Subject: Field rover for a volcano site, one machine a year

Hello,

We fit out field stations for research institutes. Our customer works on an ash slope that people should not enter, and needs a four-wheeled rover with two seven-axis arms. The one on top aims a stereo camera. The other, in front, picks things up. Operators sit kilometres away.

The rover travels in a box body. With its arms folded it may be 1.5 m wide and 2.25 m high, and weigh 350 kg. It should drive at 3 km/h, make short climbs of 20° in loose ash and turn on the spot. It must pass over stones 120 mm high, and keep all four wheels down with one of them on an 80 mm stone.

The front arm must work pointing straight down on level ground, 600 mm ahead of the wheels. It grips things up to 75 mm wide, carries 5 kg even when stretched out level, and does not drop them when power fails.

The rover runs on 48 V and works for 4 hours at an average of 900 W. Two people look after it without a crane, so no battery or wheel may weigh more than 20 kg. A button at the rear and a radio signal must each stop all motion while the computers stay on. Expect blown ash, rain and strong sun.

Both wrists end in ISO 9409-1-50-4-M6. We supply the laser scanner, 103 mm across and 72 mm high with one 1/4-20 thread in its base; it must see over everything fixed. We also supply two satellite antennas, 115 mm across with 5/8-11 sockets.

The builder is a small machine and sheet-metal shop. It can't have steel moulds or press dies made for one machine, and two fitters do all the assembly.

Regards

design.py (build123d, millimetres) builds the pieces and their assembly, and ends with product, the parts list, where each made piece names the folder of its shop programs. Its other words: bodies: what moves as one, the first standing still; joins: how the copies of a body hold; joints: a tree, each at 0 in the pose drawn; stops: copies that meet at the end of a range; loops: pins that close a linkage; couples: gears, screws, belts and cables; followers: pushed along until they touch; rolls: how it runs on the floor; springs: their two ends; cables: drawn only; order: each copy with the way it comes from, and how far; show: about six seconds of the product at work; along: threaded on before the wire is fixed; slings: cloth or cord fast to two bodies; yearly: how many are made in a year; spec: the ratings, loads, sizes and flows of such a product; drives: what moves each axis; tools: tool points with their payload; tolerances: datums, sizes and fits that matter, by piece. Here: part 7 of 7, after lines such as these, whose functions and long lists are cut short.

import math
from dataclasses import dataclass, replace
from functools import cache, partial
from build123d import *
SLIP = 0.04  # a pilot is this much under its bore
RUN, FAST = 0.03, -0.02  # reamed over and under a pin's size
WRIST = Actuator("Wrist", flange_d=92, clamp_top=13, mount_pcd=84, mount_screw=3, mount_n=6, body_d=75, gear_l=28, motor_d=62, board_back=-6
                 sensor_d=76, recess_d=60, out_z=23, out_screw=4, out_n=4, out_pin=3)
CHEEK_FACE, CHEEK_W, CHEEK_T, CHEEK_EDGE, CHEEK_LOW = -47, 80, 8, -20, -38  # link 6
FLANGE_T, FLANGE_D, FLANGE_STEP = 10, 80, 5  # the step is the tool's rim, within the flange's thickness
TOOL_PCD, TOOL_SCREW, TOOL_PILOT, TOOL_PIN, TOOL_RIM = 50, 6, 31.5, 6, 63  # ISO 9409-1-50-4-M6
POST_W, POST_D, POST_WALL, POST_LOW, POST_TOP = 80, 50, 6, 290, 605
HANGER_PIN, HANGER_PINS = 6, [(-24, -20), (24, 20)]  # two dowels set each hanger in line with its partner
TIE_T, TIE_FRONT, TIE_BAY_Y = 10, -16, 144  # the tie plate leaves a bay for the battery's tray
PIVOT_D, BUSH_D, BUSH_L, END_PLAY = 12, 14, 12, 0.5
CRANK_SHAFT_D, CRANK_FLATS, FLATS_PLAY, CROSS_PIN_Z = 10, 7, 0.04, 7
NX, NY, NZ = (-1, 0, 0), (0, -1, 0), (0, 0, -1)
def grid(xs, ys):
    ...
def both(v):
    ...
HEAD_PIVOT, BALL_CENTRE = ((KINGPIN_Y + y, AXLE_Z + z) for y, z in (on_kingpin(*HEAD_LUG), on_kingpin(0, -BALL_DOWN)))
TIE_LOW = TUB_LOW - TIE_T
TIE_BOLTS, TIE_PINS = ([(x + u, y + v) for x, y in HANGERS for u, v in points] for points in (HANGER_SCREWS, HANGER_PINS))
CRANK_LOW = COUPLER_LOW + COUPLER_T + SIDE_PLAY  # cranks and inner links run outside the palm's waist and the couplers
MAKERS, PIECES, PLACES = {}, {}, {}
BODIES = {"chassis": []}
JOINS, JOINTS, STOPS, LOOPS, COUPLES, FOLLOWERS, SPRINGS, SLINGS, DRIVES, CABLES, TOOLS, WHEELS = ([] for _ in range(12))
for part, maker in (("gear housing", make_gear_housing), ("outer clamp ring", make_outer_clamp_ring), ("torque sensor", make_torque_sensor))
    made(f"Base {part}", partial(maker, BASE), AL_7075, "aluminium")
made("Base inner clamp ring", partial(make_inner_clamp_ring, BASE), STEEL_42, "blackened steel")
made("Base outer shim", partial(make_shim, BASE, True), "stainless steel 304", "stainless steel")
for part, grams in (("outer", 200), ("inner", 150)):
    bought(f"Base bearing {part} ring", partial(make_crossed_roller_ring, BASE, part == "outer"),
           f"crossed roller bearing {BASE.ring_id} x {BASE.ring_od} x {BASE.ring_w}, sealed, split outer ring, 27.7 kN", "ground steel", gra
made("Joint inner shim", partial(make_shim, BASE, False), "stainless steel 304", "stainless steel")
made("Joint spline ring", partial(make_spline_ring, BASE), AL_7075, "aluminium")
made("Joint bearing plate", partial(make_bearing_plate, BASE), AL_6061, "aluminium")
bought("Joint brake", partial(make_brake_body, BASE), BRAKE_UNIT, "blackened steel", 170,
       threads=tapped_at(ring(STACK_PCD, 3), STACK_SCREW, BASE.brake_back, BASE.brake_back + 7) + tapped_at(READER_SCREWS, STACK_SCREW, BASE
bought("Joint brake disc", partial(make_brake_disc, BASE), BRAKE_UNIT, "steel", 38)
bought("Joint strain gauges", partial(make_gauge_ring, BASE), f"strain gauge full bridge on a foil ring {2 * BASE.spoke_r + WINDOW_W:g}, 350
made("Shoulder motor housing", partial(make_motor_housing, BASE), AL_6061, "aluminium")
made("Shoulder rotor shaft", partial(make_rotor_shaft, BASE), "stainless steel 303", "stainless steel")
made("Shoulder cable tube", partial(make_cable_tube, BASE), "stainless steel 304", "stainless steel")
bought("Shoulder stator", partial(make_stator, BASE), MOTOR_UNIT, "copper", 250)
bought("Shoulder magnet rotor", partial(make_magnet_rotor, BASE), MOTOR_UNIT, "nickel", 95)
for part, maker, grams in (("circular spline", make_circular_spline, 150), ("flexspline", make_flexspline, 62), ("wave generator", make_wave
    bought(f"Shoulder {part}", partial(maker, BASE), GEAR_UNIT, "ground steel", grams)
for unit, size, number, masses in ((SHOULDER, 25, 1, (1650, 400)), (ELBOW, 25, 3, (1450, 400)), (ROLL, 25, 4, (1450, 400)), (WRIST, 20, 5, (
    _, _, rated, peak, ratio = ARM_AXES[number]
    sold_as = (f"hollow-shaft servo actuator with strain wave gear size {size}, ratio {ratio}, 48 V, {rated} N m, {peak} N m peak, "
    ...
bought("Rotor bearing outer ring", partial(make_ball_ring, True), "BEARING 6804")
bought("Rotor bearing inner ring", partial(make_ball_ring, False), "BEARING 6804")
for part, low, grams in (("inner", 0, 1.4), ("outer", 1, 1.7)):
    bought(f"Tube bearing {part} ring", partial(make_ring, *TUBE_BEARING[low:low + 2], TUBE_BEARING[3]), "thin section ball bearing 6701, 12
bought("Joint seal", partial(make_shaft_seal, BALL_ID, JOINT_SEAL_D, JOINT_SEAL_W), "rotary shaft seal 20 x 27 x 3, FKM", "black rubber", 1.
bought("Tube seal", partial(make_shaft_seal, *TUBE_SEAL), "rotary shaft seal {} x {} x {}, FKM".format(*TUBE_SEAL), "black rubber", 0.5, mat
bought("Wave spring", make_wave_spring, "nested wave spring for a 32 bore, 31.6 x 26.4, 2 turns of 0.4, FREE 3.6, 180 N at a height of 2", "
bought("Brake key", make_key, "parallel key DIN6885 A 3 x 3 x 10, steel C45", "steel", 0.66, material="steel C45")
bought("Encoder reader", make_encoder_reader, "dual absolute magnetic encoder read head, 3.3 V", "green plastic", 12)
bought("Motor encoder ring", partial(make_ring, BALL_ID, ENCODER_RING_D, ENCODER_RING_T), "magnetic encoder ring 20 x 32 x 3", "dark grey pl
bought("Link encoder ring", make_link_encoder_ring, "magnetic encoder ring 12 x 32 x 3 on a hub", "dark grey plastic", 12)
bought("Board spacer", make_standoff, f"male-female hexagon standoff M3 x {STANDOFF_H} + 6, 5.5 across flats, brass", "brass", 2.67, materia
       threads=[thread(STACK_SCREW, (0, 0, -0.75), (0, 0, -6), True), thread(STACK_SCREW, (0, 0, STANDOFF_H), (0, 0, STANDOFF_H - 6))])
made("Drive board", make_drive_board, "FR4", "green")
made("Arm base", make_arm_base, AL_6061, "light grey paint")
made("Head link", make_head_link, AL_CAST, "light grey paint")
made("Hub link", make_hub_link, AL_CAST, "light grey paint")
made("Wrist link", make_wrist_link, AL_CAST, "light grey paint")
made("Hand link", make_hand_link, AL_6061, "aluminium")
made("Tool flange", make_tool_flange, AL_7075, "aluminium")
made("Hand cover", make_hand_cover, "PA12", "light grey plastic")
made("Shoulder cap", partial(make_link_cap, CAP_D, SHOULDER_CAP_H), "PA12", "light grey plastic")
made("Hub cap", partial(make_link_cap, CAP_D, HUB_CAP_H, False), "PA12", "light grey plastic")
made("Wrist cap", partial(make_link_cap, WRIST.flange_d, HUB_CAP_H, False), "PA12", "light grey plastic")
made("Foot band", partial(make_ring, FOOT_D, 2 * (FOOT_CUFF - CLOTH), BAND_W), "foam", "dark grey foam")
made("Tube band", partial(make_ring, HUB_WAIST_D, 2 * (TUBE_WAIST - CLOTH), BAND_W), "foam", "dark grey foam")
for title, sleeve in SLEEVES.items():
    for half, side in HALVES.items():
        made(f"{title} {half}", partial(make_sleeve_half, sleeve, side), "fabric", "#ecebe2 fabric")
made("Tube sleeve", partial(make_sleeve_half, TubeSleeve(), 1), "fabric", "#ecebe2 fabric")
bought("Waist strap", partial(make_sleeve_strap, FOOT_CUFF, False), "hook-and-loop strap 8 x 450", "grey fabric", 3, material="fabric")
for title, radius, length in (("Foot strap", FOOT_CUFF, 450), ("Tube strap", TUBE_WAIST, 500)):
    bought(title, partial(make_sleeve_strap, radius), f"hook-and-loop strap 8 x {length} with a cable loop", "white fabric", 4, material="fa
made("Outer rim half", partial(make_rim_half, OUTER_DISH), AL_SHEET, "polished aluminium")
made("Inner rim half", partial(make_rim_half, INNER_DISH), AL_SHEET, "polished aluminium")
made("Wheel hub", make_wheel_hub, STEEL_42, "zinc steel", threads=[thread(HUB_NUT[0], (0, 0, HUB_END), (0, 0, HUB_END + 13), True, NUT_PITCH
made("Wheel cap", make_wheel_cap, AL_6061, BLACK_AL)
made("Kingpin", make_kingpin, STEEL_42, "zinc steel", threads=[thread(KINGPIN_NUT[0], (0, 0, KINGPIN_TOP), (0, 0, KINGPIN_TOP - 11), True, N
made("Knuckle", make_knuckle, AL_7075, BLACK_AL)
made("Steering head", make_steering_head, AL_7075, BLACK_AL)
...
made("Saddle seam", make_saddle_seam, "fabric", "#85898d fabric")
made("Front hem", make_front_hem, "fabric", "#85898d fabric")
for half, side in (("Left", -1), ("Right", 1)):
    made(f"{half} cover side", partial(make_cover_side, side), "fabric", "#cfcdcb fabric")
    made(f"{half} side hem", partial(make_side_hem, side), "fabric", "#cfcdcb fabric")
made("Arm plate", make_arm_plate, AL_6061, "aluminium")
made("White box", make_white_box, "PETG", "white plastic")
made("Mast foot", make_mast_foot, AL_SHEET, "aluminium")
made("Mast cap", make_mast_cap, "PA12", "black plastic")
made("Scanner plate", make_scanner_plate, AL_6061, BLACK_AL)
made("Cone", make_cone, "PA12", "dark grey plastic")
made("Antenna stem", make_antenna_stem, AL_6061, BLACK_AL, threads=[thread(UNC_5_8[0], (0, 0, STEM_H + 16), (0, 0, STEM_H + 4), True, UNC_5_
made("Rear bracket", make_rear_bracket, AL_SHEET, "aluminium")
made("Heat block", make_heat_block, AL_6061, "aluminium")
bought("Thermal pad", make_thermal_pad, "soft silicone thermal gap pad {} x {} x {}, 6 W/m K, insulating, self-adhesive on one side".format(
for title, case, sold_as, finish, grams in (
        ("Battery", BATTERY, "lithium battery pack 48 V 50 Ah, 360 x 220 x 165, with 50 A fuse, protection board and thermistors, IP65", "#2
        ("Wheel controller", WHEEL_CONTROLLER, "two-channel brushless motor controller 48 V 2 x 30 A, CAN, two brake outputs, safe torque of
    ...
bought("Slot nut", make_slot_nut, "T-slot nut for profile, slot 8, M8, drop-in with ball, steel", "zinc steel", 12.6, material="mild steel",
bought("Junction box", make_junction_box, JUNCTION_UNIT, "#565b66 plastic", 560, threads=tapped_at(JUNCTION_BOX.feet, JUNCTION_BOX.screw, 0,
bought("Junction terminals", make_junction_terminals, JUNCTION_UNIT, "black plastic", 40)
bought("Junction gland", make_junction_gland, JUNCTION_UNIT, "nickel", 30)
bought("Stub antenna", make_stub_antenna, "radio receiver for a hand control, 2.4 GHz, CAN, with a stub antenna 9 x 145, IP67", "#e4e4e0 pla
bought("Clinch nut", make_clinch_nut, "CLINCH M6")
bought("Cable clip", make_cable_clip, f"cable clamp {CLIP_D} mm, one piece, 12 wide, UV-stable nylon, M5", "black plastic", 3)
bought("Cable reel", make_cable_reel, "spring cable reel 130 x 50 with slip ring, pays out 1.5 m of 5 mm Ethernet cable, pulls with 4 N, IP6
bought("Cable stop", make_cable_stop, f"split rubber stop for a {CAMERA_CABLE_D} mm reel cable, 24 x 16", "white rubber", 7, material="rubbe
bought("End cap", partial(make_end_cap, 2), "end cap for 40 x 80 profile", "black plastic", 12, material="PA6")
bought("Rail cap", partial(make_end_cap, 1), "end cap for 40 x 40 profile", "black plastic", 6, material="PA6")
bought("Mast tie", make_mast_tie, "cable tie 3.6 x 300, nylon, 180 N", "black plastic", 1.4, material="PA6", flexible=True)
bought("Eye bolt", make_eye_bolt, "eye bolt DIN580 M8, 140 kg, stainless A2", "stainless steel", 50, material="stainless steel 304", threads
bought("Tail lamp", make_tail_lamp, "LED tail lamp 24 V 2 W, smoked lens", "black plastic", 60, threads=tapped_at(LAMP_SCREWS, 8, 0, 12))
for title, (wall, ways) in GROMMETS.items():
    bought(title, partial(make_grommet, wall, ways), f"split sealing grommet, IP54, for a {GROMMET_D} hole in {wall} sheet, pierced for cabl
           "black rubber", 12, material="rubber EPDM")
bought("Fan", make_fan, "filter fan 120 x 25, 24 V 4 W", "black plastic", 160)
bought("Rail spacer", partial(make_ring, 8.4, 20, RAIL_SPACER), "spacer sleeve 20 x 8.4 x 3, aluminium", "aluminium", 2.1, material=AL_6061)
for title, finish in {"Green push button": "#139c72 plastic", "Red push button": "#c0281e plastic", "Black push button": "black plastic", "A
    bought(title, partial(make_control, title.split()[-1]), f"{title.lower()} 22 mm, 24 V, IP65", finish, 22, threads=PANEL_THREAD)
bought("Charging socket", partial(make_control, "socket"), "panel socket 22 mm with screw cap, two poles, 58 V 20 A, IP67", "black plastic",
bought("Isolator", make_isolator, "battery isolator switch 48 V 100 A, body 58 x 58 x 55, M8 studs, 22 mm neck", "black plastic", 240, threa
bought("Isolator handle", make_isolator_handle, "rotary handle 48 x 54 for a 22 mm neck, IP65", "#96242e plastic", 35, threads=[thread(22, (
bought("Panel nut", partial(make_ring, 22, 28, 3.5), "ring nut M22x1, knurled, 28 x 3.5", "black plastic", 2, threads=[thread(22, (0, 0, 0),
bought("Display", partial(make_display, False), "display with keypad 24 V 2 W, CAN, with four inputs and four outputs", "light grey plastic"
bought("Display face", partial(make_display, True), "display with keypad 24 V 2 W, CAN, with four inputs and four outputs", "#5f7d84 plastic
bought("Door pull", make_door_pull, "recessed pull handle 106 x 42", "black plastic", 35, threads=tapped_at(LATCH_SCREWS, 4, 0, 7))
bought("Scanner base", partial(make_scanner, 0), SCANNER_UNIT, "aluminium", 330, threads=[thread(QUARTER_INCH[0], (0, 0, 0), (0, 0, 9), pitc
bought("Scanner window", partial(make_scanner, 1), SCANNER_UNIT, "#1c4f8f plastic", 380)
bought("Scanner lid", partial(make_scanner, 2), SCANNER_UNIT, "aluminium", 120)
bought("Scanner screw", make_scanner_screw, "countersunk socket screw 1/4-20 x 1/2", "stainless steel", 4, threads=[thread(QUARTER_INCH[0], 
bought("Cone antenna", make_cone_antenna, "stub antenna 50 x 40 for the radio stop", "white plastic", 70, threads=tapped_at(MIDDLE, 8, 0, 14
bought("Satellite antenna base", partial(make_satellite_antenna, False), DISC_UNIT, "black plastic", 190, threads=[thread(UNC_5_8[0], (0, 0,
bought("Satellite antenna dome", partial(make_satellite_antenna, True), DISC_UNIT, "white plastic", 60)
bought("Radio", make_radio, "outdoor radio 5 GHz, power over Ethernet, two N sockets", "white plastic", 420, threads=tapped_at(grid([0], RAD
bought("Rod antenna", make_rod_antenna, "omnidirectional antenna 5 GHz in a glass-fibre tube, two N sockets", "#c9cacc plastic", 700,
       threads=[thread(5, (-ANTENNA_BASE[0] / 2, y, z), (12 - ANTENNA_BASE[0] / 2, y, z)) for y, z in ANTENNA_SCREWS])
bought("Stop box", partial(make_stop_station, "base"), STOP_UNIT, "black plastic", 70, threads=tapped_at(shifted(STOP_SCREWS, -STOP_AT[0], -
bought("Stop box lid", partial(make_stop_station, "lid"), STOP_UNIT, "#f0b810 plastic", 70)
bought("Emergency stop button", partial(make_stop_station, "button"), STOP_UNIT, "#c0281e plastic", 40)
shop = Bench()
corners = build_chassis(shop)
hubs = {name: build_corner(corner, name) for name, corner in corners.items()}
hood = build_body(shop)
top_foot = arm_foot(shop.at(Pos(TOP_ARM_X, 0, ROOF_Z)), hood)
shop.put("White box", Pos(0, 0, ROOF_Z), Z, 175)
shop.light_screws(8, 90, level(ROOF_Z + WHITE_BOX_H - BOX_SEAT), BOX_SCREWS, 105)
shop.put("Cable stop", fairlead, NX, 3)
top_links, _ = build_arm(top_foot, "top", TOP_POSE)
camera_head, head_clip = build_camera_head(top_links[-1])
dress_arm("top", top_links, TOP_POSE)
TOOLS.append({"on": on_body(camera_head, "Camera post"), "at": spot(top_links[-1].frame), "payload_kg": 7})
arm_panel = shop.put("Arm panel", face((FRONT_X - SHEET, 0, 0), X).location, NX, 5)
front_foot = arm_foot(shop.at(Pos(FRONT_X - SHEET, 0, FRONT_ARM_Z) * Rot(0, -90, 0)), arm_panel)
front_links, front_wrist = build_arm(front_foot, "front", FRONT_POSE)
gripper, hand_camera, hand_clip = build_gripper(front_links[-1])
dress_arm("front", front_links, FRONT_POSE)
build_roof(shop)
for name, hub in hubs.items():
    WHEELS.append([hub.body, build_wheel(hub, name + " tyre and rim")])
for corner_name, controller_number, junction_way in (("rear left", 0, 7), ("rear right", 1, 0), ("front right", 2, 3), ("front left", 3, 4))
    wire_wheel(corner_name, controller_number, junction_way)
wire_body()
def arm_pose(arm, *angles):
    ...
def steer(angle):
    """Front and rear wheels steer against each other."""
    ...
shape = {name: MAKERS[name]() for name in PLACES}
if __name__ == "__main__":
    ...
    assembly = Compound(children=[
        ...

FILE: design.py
        *[place * shape["Cap screw M3x6, thread lock"] for place in PLACES["Cap screw M3x6, thread lock"]],  # Cap screw M3x6, thread lock
        *[place * shape["Countersunk screw M4x30, thread lock"] for place in PLACES["Countersunk screw M4x30, thread lock"]],  # Countersunk screw M4x30, thread lock
        *[place * shape["Head link"] for place in PLACES["Head link"]],  # Head link
        *[place * shape["Countersunk screw M5x16, thread lock"] for place in PLACES["Countersunk screw M5x16, thread lock"]],  # Countersunk screw M5x16, thread lock
        *[place * shape["Shoulder actuator"] for place in PLACES["Shoulder actuator"]],  # Shoulder actuator
        *[place * shape["Shoulder actuator output"] for place in PLACES["Shoulder actuator output"]],  # Shoulder actuator output
        *[place * shape["Countersunk screw M4x20, thread lock"] for place in PLACES["Countersunk screw M4x20, thread lock"]],  # Countersunk screw M4x20, thread lock
        *[place * shape["Shoulder cap"] for place in PLACES["Shoulder cap"]],  # Shoulder cap
        *[place * shape["Cap screw M3x8, thread lock"] for place in PLACES["Cap screw M3x8, thread lock"]],  # Cap screw M3x8, thread lock
        *[place * shape["Hub link"] for place in PLACES["Hub link"]],  # Hub link
        *[place * shape["Elbow actuator"] for place in PLACES["Elbow actuator"]],  # Elbow actuator
        *[place * shape["Elbow actuator output"] for place in PLACES["Elbow actuator output"]],  # Elbow actuator output
        *[place * shape["Hub cap"] for place in PLACES["Hub cap"]],  # Hub cap
        *[place * shape["Forearm actuator"] for place in PLACES["Forearm actuator"]],  # Forearm actuator
        *[place * shape["Forearm actuator output"] for place in PLACES["Forearm actuator output"]],  # Forearm actuator output
        *[place * shape["Wrist link"] for place in PLACES["Wrist link"]],  # Wrist link
        *[place * shape["Wrist actuator"] for place in PLACES["Wrist actuator"]],  # Wrist actuator
        *[place * shape["Wrist actuator output"] for place in PLACES["Wrist actuator output"]],  # Wrist actuator output
        *[place * shape["Dowel 3x12"] for place in PLACES["Dowel 3x12"]],  # Dowel 3x12
        *[place * shape["Wrist cap"] for place in PLACES["Wrist cap"]],  # Wrist cap
        *[place * shape["Hand link"] for place in PLACES["Hand link"]],  # Hand link
        *[place * shape["Cap screw M4x16, thread lock"] for place in PLACES["Cap screw M4x16, thread lock"]],  # Cap screw M4x16, thread lock
        *[place * shape["Hand cover"] for place in PLACES["Hand cover"]],  # Hand cover
        *[place * shape["Cap screw M3x10, thread lock"] for place in PLACES["Cap screw M3x10, thread lock"]],  # Cap screw M3x10, thread lock
        *[place * shape["Tool flange"] for place in PLACES["Tool flange"]],  # Tool flange
        *[place * shape["Dowel 6x12"] for place in PLACES["Dowel 6x12"]],  # Dowel 6x12
        *[place * shape["Camera post"] for place in PLACES["Camera post"]],  # Camera post
        *[place * shape["Countersunk screw M6x16, thread lock"] for place in PLACES["Countersunk screw M6x16, thread lock"]],  # Countersunk screw M6x16, thread lock
        *[place * shape["Post band"] for place in PLACES["Post band"]],  # Post band
        *[place * shape["Head camera"] for place in PLACES["Head camera"]],  # Head camera
        *[place * shape["Camera lenses"] for place in PLACES["Camera lenses"]],  # Camera lenses
        *[place * shape["Camera hood"] for place in PLACES["Camera hood"]],  # Camera hood
        *[place * shape["Lead clip"] for place in PLACES["Lead clip"]],  # Lead clip
        *[place * shape["Button screw M3x6, nylon patch"] for place in PLACES["Button screw M3x6, nylon patch"]],  # Button screw M3x6, nylon patch
        *[place * shape["Foot band"] for place in PLACES["Foot band"]],  # Foot band
        *[place * shape["Top wrist sleeve left"] for place in PLACES["Top wrist sleeve left"]],  # Top wrist sleeve left
        *[place * shape["Top wrist sleeve right"] for place in PLACES["Top wrist sleeve right"]],  # Top wrist sleeve right
        *[place * shape["Tube band"] for place in PLACES["Tube band"]],  # Tube band
        *[place * shape["Tube sleeve"] for place in PLACES["Tube sleeve"]],  # Tube sleeve
        *[place * shape["Elbow sleeve left"] for place in PLACES["Elbow sleeve left"]],  # Elbow sleeve left
        *[place * shape["Elbow sleeve right"] for place in PLACES["Elbow sleeve right"]],  # Elbow sleeve right
        *[place * shape["Top shoulder sleeve left"] for place in PLACES["Top shoulder sleeve left"]],  # Top shoulder sleeve left
        *[place * shape["Top shoulder sleeve right"] for place in PLACES["Top shoulder sleeve right"]],  # Top shoulder sleeve right
        *[place * shape["Waist strap"] for place in PLACES["Waist strap"]],  # Waist strap
        *[place * shape["Arm panel"] for place in PLACES["Arm panel"]],  # Arm panel
        *[place * shape["Force sensor"] for place in PLACES["Force sensor"]],  # Force sensor
        *[place * shape["Cap screw M6x16, thread lock"] for place in PLACES["Cap screw M6x16, thread lock"]],  # Cap screw M6x16, thread lock
        *[place * shape["Gripper coupling"] for place in PLACES["Gripper coupling"]],  # Gripper coupling
        *[place * shape["Countersunk screw M6x25, thread lock"] for place in PLACES["Countersunk screw M6x25, thread lock"]],  # Countersunk screw M6x25, thread lock
        *[place * shape["Coupling band"] for place in PLACES["Coupling band"]],  # Coupling band
        *[place * shape["Palm half"] for place in PLACES["Palm half"]],  # Palm half
        *[place * shape["Crank bush"] for place in PLACES["Crank bush"]],  # Crank bush
        *[place * shape["Dowel 3x10"] for place in PLACES["Dowel 3x10"]],  # Dowel 3x10
        *[place * shape["Worm shaft"] for place in PLACES["Worm shaft"]],  # Worm shaft
        *[place * shape["Gripper gear"] for place in PLACES["Gripper gear"]],  # Gripper gear
        *[place * shape["Worm bush"] for place in PLACES["Worm bush"]],  # Worm bush
        *[place * shape["Crank shaft"] for place in PLACES["Crank shaft"]],  # Crank shaft
        *[place * shape["Right worm wheel"] for place in PLACES["Right worm wheel"]],  # Right worm wheel
        *[place * shape["Wheel pin"] for place in PLACES["Wheel pin"]],  # Wheel pin
        *[place * shape["Left worm wheel"] for place in PLACES["Left worm wheel"]],  # Left worm wheel
        *[place * shape["Gripper motor"] for place in PLACES["Gripper motor"]],  # Gripper motor
        *[place * shape["Gripper motor shaft"] for place in PLACES["Gripper motor shaft"]],  # Gripper motor shaft
        *[place * shape["Gripper pinion"] for place in PLACES["Gripper pinion"]],  # Gripper pinion
        *[place * shape["Cap screw M3x16, thread lock"] for place in PLACES["Cap screw M3x16, thread lock"]],  # Cap screw M3x16, thread lock
        *[place * shape["Finger crank"] for place in PLACES["Finger crank"]],  # Finger crank
        *[place * shape["Dowel 4x40"] for place in PLACES["Dowel 4x40"]],  # Dowel 4x40
        *[place * shape["Dowel 3x40"] for place in PLACES["Dowel 3x40"]],  # Dowel 3x40
        *[place * shape["Finger coupler"] for place in PLACES["Finger coupler"]],  # Finger coupler
        *[place * shape["Dowel 4x30"] for place in PLACES["Dowel 4x30"]],  # Dowel 4x30
        *[place * shape["Dowel 3x30"] for place in PLACES["Dowel 3x30"]],  # Dowel 3x30
        *[place * shape["Fingertip"] for place in PLACES["Fingertip"]],  # Fingertip
        *[place * shape["Finger pad"] for place in PLACES["Finger pad"]],  # Finger pad
        *[place * shape["Finger spring"] for place in PLACES["Finger spring"]],  # Finger spring
        *[place * shape["Crank washer"] for place in PLACES["Crank washer"]],  # Crank washer
        *[place * shape["Finger link"] for place in PLACES["Finger link"]],  # Finger link
        *[place * shape["Gripper base"] for place in PLACES["Gripper base"]],  # Gripper base
        *[place * shape["Countersunk screw M4x12, thread lock"] for place in PLACES["Countersunk screw M4x12, thread lock"]],  # Countersunk screw M4x12, thread lock
        *[place * shape["Gripper driver"] for place in PLACES["Gripper driver"]],  # Gripper driver
        *[place * shape["Hand camera"] for place in PLACES["Hand camera"]],  # Hand camera
        *[place * shape["Cap screw M3x20, thread lock"] for place in PLACES["Cap screw M3x20, thread lock"]],  # Cap screw M3x20, thread lock
        *[place * shape["Front wrist sleeve left"] for place in PLACES["Front wrist sleeve left"]],  # Front wrist sleeve left
        *[place * shape["Front wrist sleeve right"] for place in PLACES["Front wrist sleeve right"]],  # Front wrist sleeve right
        *[place * shape["Front elbow sleeve left"] for place in PLACES["Front elbow sleeve left"]],  # Front elbow sleeve left
        *[place * shape["Front elbow sleeve right"] for place in PLACES["Front elbow sleeve right"]],  # Front elbow sleeve right
        *[place * shape["Front shoulder sleeve left"] for place in PLACES["Front shoulder sleeve left"]],  # Front shoulder sleeve left
        *[place * shape["Front shoulder sleeve right"] for place in PLACES["Front shoulder sleeve right"]],  # Front shoulder sleeve right
        *[place * shape["Foot strap"] for place in PLACES["Foot strap"]],  # Foot strap
        *[place * shape["Tube strap"] for place in PLACES["Tube strap"]],  # Tube strap
        *[place * shape["Cone"] for place in PLACES["Cone"]],  # Cone
        *[place * shape["Cone antenna"] for place in PLACES["Cone antenna"]],  # Cone antenna
        *[place * shape["Cap screw M8x20, nylon patch"] for place in PLACES["Cap screw M8x20, nylon patch"]],  # Cap screw M8x20, nylon patch
        *[place * shape["Front roof rail"] for place in PLACES["Front roof rail"]],  # Front roof rail
        *[place * shape["Antenna stem"] for place in PLACES["Antenna stem"]],  # Antenna stem
        *[place * shape["Cap screw M8x40, thread lock"] for place in PLACES["Cap screw M8x40, thread lock"]],  # Cap screw M8x40, thread lock
        *[place * shape["Satellite antenna base"] for place in PLACES["Satellite antenna base"]],  # Satellite antenna base
        *[place * shape["Satellite antenna dome"] for place in PLACES["Satellite antenna dome"]],  # Satellite antenna dome
        *[place * shape["Rail spacer"] for place in PLACES["Rail spacer"]],  # Rail spacer
        *[place * shape["Cap screw M8x45, thread lock"] for place in PLACES["Cap screw M8x45, thread lock"]],  # Cap screw M8x45, thread lock
        *[place * shape["Rear roof rail"] for place in PLACES["Rear roof rail"]],  # Rear roof rail
        *[place * shape["Radio"] for place in PLACES["Radio"]],  # Radio
        *[place * shape["Rear bracket"] for place in PLACES["Rear bracket"]],  # Rear bracket
        *[place * shape["Stop box"] for place in PLACES["Stop box"]],  # Stop box
        *[place * shape["Stop box lid"] for place in PLACES["Stop box lid"]],  # Stop box lid
        *[place * shape["Emergency stop button"] for place in PLACES["Emergency stop button"]],  # Emergency stop button
        *[place * shape["Button screw M4x12, thread lock"] for place in PLACES["Button screw M4x12, thread lock"]],  # Button screw M4x12, thread lock
        *[place * shape["Rod antenna"] for place in PLACES["Rod antenna"]],  # Rod antenna
        *[place * shape["Button screw M5x16, thread lock"] for place in PLACES["Button screw M5x16, thread lock"]],  # Button screw M5x16, thread lock
        *[place * shape["Mast foot"] for place in PLACES["Mast foot"]],  # Mast foot
        *[place * shape["Mast"] for place in PLACES["Mast"]],  # Mast
        *[place * shape["Mast cap"] for place in PLACES["Mast cap"]],  # Mast cap
        *[place * shape["Washer M6"] for place in PLACES["Washer M6"]],  # Washer M6
        *[place * shape["Cap screw M6x25, nylon patch"] for place in PLACES["Cap screw M6x25, nylon patch"]],  # Cap screw M6x25, nylon patch
        *[place * shape["Scanner plate"] for place in PLACES["Scanner plate"]],  # Scanner plate
        *[place * shape["Scanner base"] for place in PLACES["Scanner base"]],  # Scanner base
        *[place * shape["Scanner window"] for place in PLACES["Scanner window"]],  # Scanner window
        *[place * shape["Scanner lid"] for place in PLACES["Scanner lid"]],  # Scanner lid
        *[place * shape["Scanner screw"] for place in PLACES["Scanner screw"]],  # Scanner screw
        *[place * shape["Cap screw M4x10, thread lock"] for place in PLACES["Cap screw M4x10, thread lock"]],  # Cap screw M4x10, thread lock
        *[place * shape["Mast tie"] for place in PLACES["Mast tie"]],  # Mast tie
        *[place * shape["Inner rim half"] for place in PLACES["Inner rim half"]],  # Inner rim half
        *[place * shape["Tyre"] for place in PLACES["Tyre"]],  # Tyre

        *[place * shape["Outer rim half"] for place in PLACES["Outer rim half"]],  # Outer rim half
        *[place * shape["Cap screw M6x16"] for place in PLACES["Cap screw M6x16"]],  # Cap screw M6x16
        *[place * shape["Lock nut M6"] for place in PLACES["Lock nut M6"]],  # Lock nut M6
        *[place * shape["Tyre valve"] for place in PLACES["Tyre valve"]],  # Tyre valve
        *[place * shape["Washer M10"] for place in PLACES["Washer M10"]],  # Washer M10
    ])

product = {
    "name": "Four-wheeled field rover robot with two seven-axis arms",
    "yearly": 1,
    "pieces": {name: PIECES[name] for name in PLACES},
    "bodies": BODIES,
    "joins": JOINS,
    "joints": JOINTS,
    "stops": STOPS,
    "loops": LOOPS,
    "couples": COUPLES,
    "followers": FOLLOWERS,
    "springs": SPRINGS,
    "slings": SLINGS,
    "drives": DRIVES,
    "tools": TOOLS,
    "rolls": {"along": list(NX), "wheels": WHEELS},
    # Supply rails
    # Each cable holds all the cores of its circuit, out and back. Plugs and the ties along the roof are left off
    # 48 V, 100 A: two batteries (50 A, 2 x 6 mm2 each), the main fuse and the isolator (2 x 16 mm2) feed two contactors in series and, by branch fuses, both converters.
    #   The second contactor's fused outputs feed the junction box (63 A, 2 x 10 mm2; 20 A to each wheel controller) and the two arm controllers (10 A each).
    #   The charger plugs into the capped socket on the control panel (15 A, 2 x 2.5 mm2, fused ahead of the isolator).
    # 24 V, 8 A, from its converter: safety relay, control panel, tail lamp, two fans, and the arm controllers' logic.
    # 12 V, 16 A, from its converter: two computers, satellite receiver, the scanner (0.7 A, by its interface box and its grey cable), and the switch, which powers radio and both cameras over Ethernet.
    # Wheel and steering motors: a channel of their corner's wheel controller each; one red cable holds phases (30 A), hall sensors, encoder and brake.
    # Arm joints: A1 has a drive board and the actuators of A2 to A7 their own drivers, chained through the hollow joints by an orange power cable (4 x 0.5 mm2 on two contacts a pole, 13 A)
    #   and a violet cable with CAN and the enable line. The arm controller holds the chain under 10 A by slowing the move; full torque at rest takes 3 A a joint.
    #   From the board: motor (blue, 12 A), brake (red), both encoders (grey), the motor's thermistor and the torque sensor's gauges (white).
    #   A switch in each arm's last actuator ends the bus. On the top arm, that actuator's second socket stays free.
    # Force sensor: 48 V and CAN from the front arm's last actuator; it passes both on to the gripper's driver in the coupling (48 V, 5 A; the motor's peak is 2.7 A).
    # Data of scanner (from its interface box) and satellite receiver: second computer. Inertial unit, the chassis' CAN bus and the panel's (violet): first computer.
    # The hand control's receiver takes 48 V and the chassis' CAN bus from the junction box (grey).
    # Stop button (yellow cable) and the radio stop's two antennas: safety relay. One channel drops both contactors, whose mirror contacts it watches;
    #   the other drops the enable lines (yellow) of wheel controllers, drive boards and actuators, which then block their bridges and cut their brakes' coils,
    #   even if the motors feed the bus. Nothing starts again until the panel's right green button is pressed.
    "cables": CABLES,
    "order": shop.steps,
    "tolerances": {name: {"general": "ISO 2768-mK", "features": features} for name, features in {
        "Crank shaft": [{"at": [0, side * (CRANK_FLATS - FLATS_PLAY) / 2, way * (CRANK_LOW + 2)], "place": 0.02} for way, side in grid(both(1), both(1))],
        "Hanger": [{"at": [u + (HANGER_PIN + RUN) / 2, v, -POST_WALL / 2], "size": "H7", "position": 0.05} for u, v in HANGER_PINS]
                  + [{"at": [x, PIVOT_D / 2, BALL_CENTRE[1] - TIE_LOW], "position": 0.05} for x in both((POST_W - POST_WALL) / 2)],
        "Tie plate": [{"at": [u + HANGER_PIN / 2, v, TIE_T / 2], "position": 0.05} for u, v in TIE_PINS],
        "Hand link": [{"at": [(WRIST.recess_d - SLIP) / 2, CHEEK_FACE - 1, 0], "size": "h8"}],
        "Tool flange": [{"at": [TOOL_RIM / 2, 0, -FLANGE_STEP / 2], "size": "h8"}]}.items()},
    "show": [
        {"move": {"roll": 700, **arm_pose("top", -35, 8, 15, 10, 20, -10, 15)}, "seconds": 1.5},
        {"move": {**arm_pose("top", -22, -15, -10, 22, 8, -14, -10), **arm_pose("front", 83, 29, -37, 12, -117, 24, 60), "gripper": OPEN_GRIP}, "seconds": 1.8},
        {"move": {"gripper": 0}, "seconds": 0.6},
        {"move": arm_pose("front", 0, 0, 0, 0, 0, 0, 0), "seconds": 1.3},
        {"move": {**arm_pose("top", 0, 0, 0, 0, 0, 0, 0), **steer(25)}, "seconds": 1},
    ],
    "spec": {"grams": 307000, "volts": 48, "watts": 900, "run_hours": 4, "use": "vehicle, outdoor"},  # mass, power and run time are estimates
}
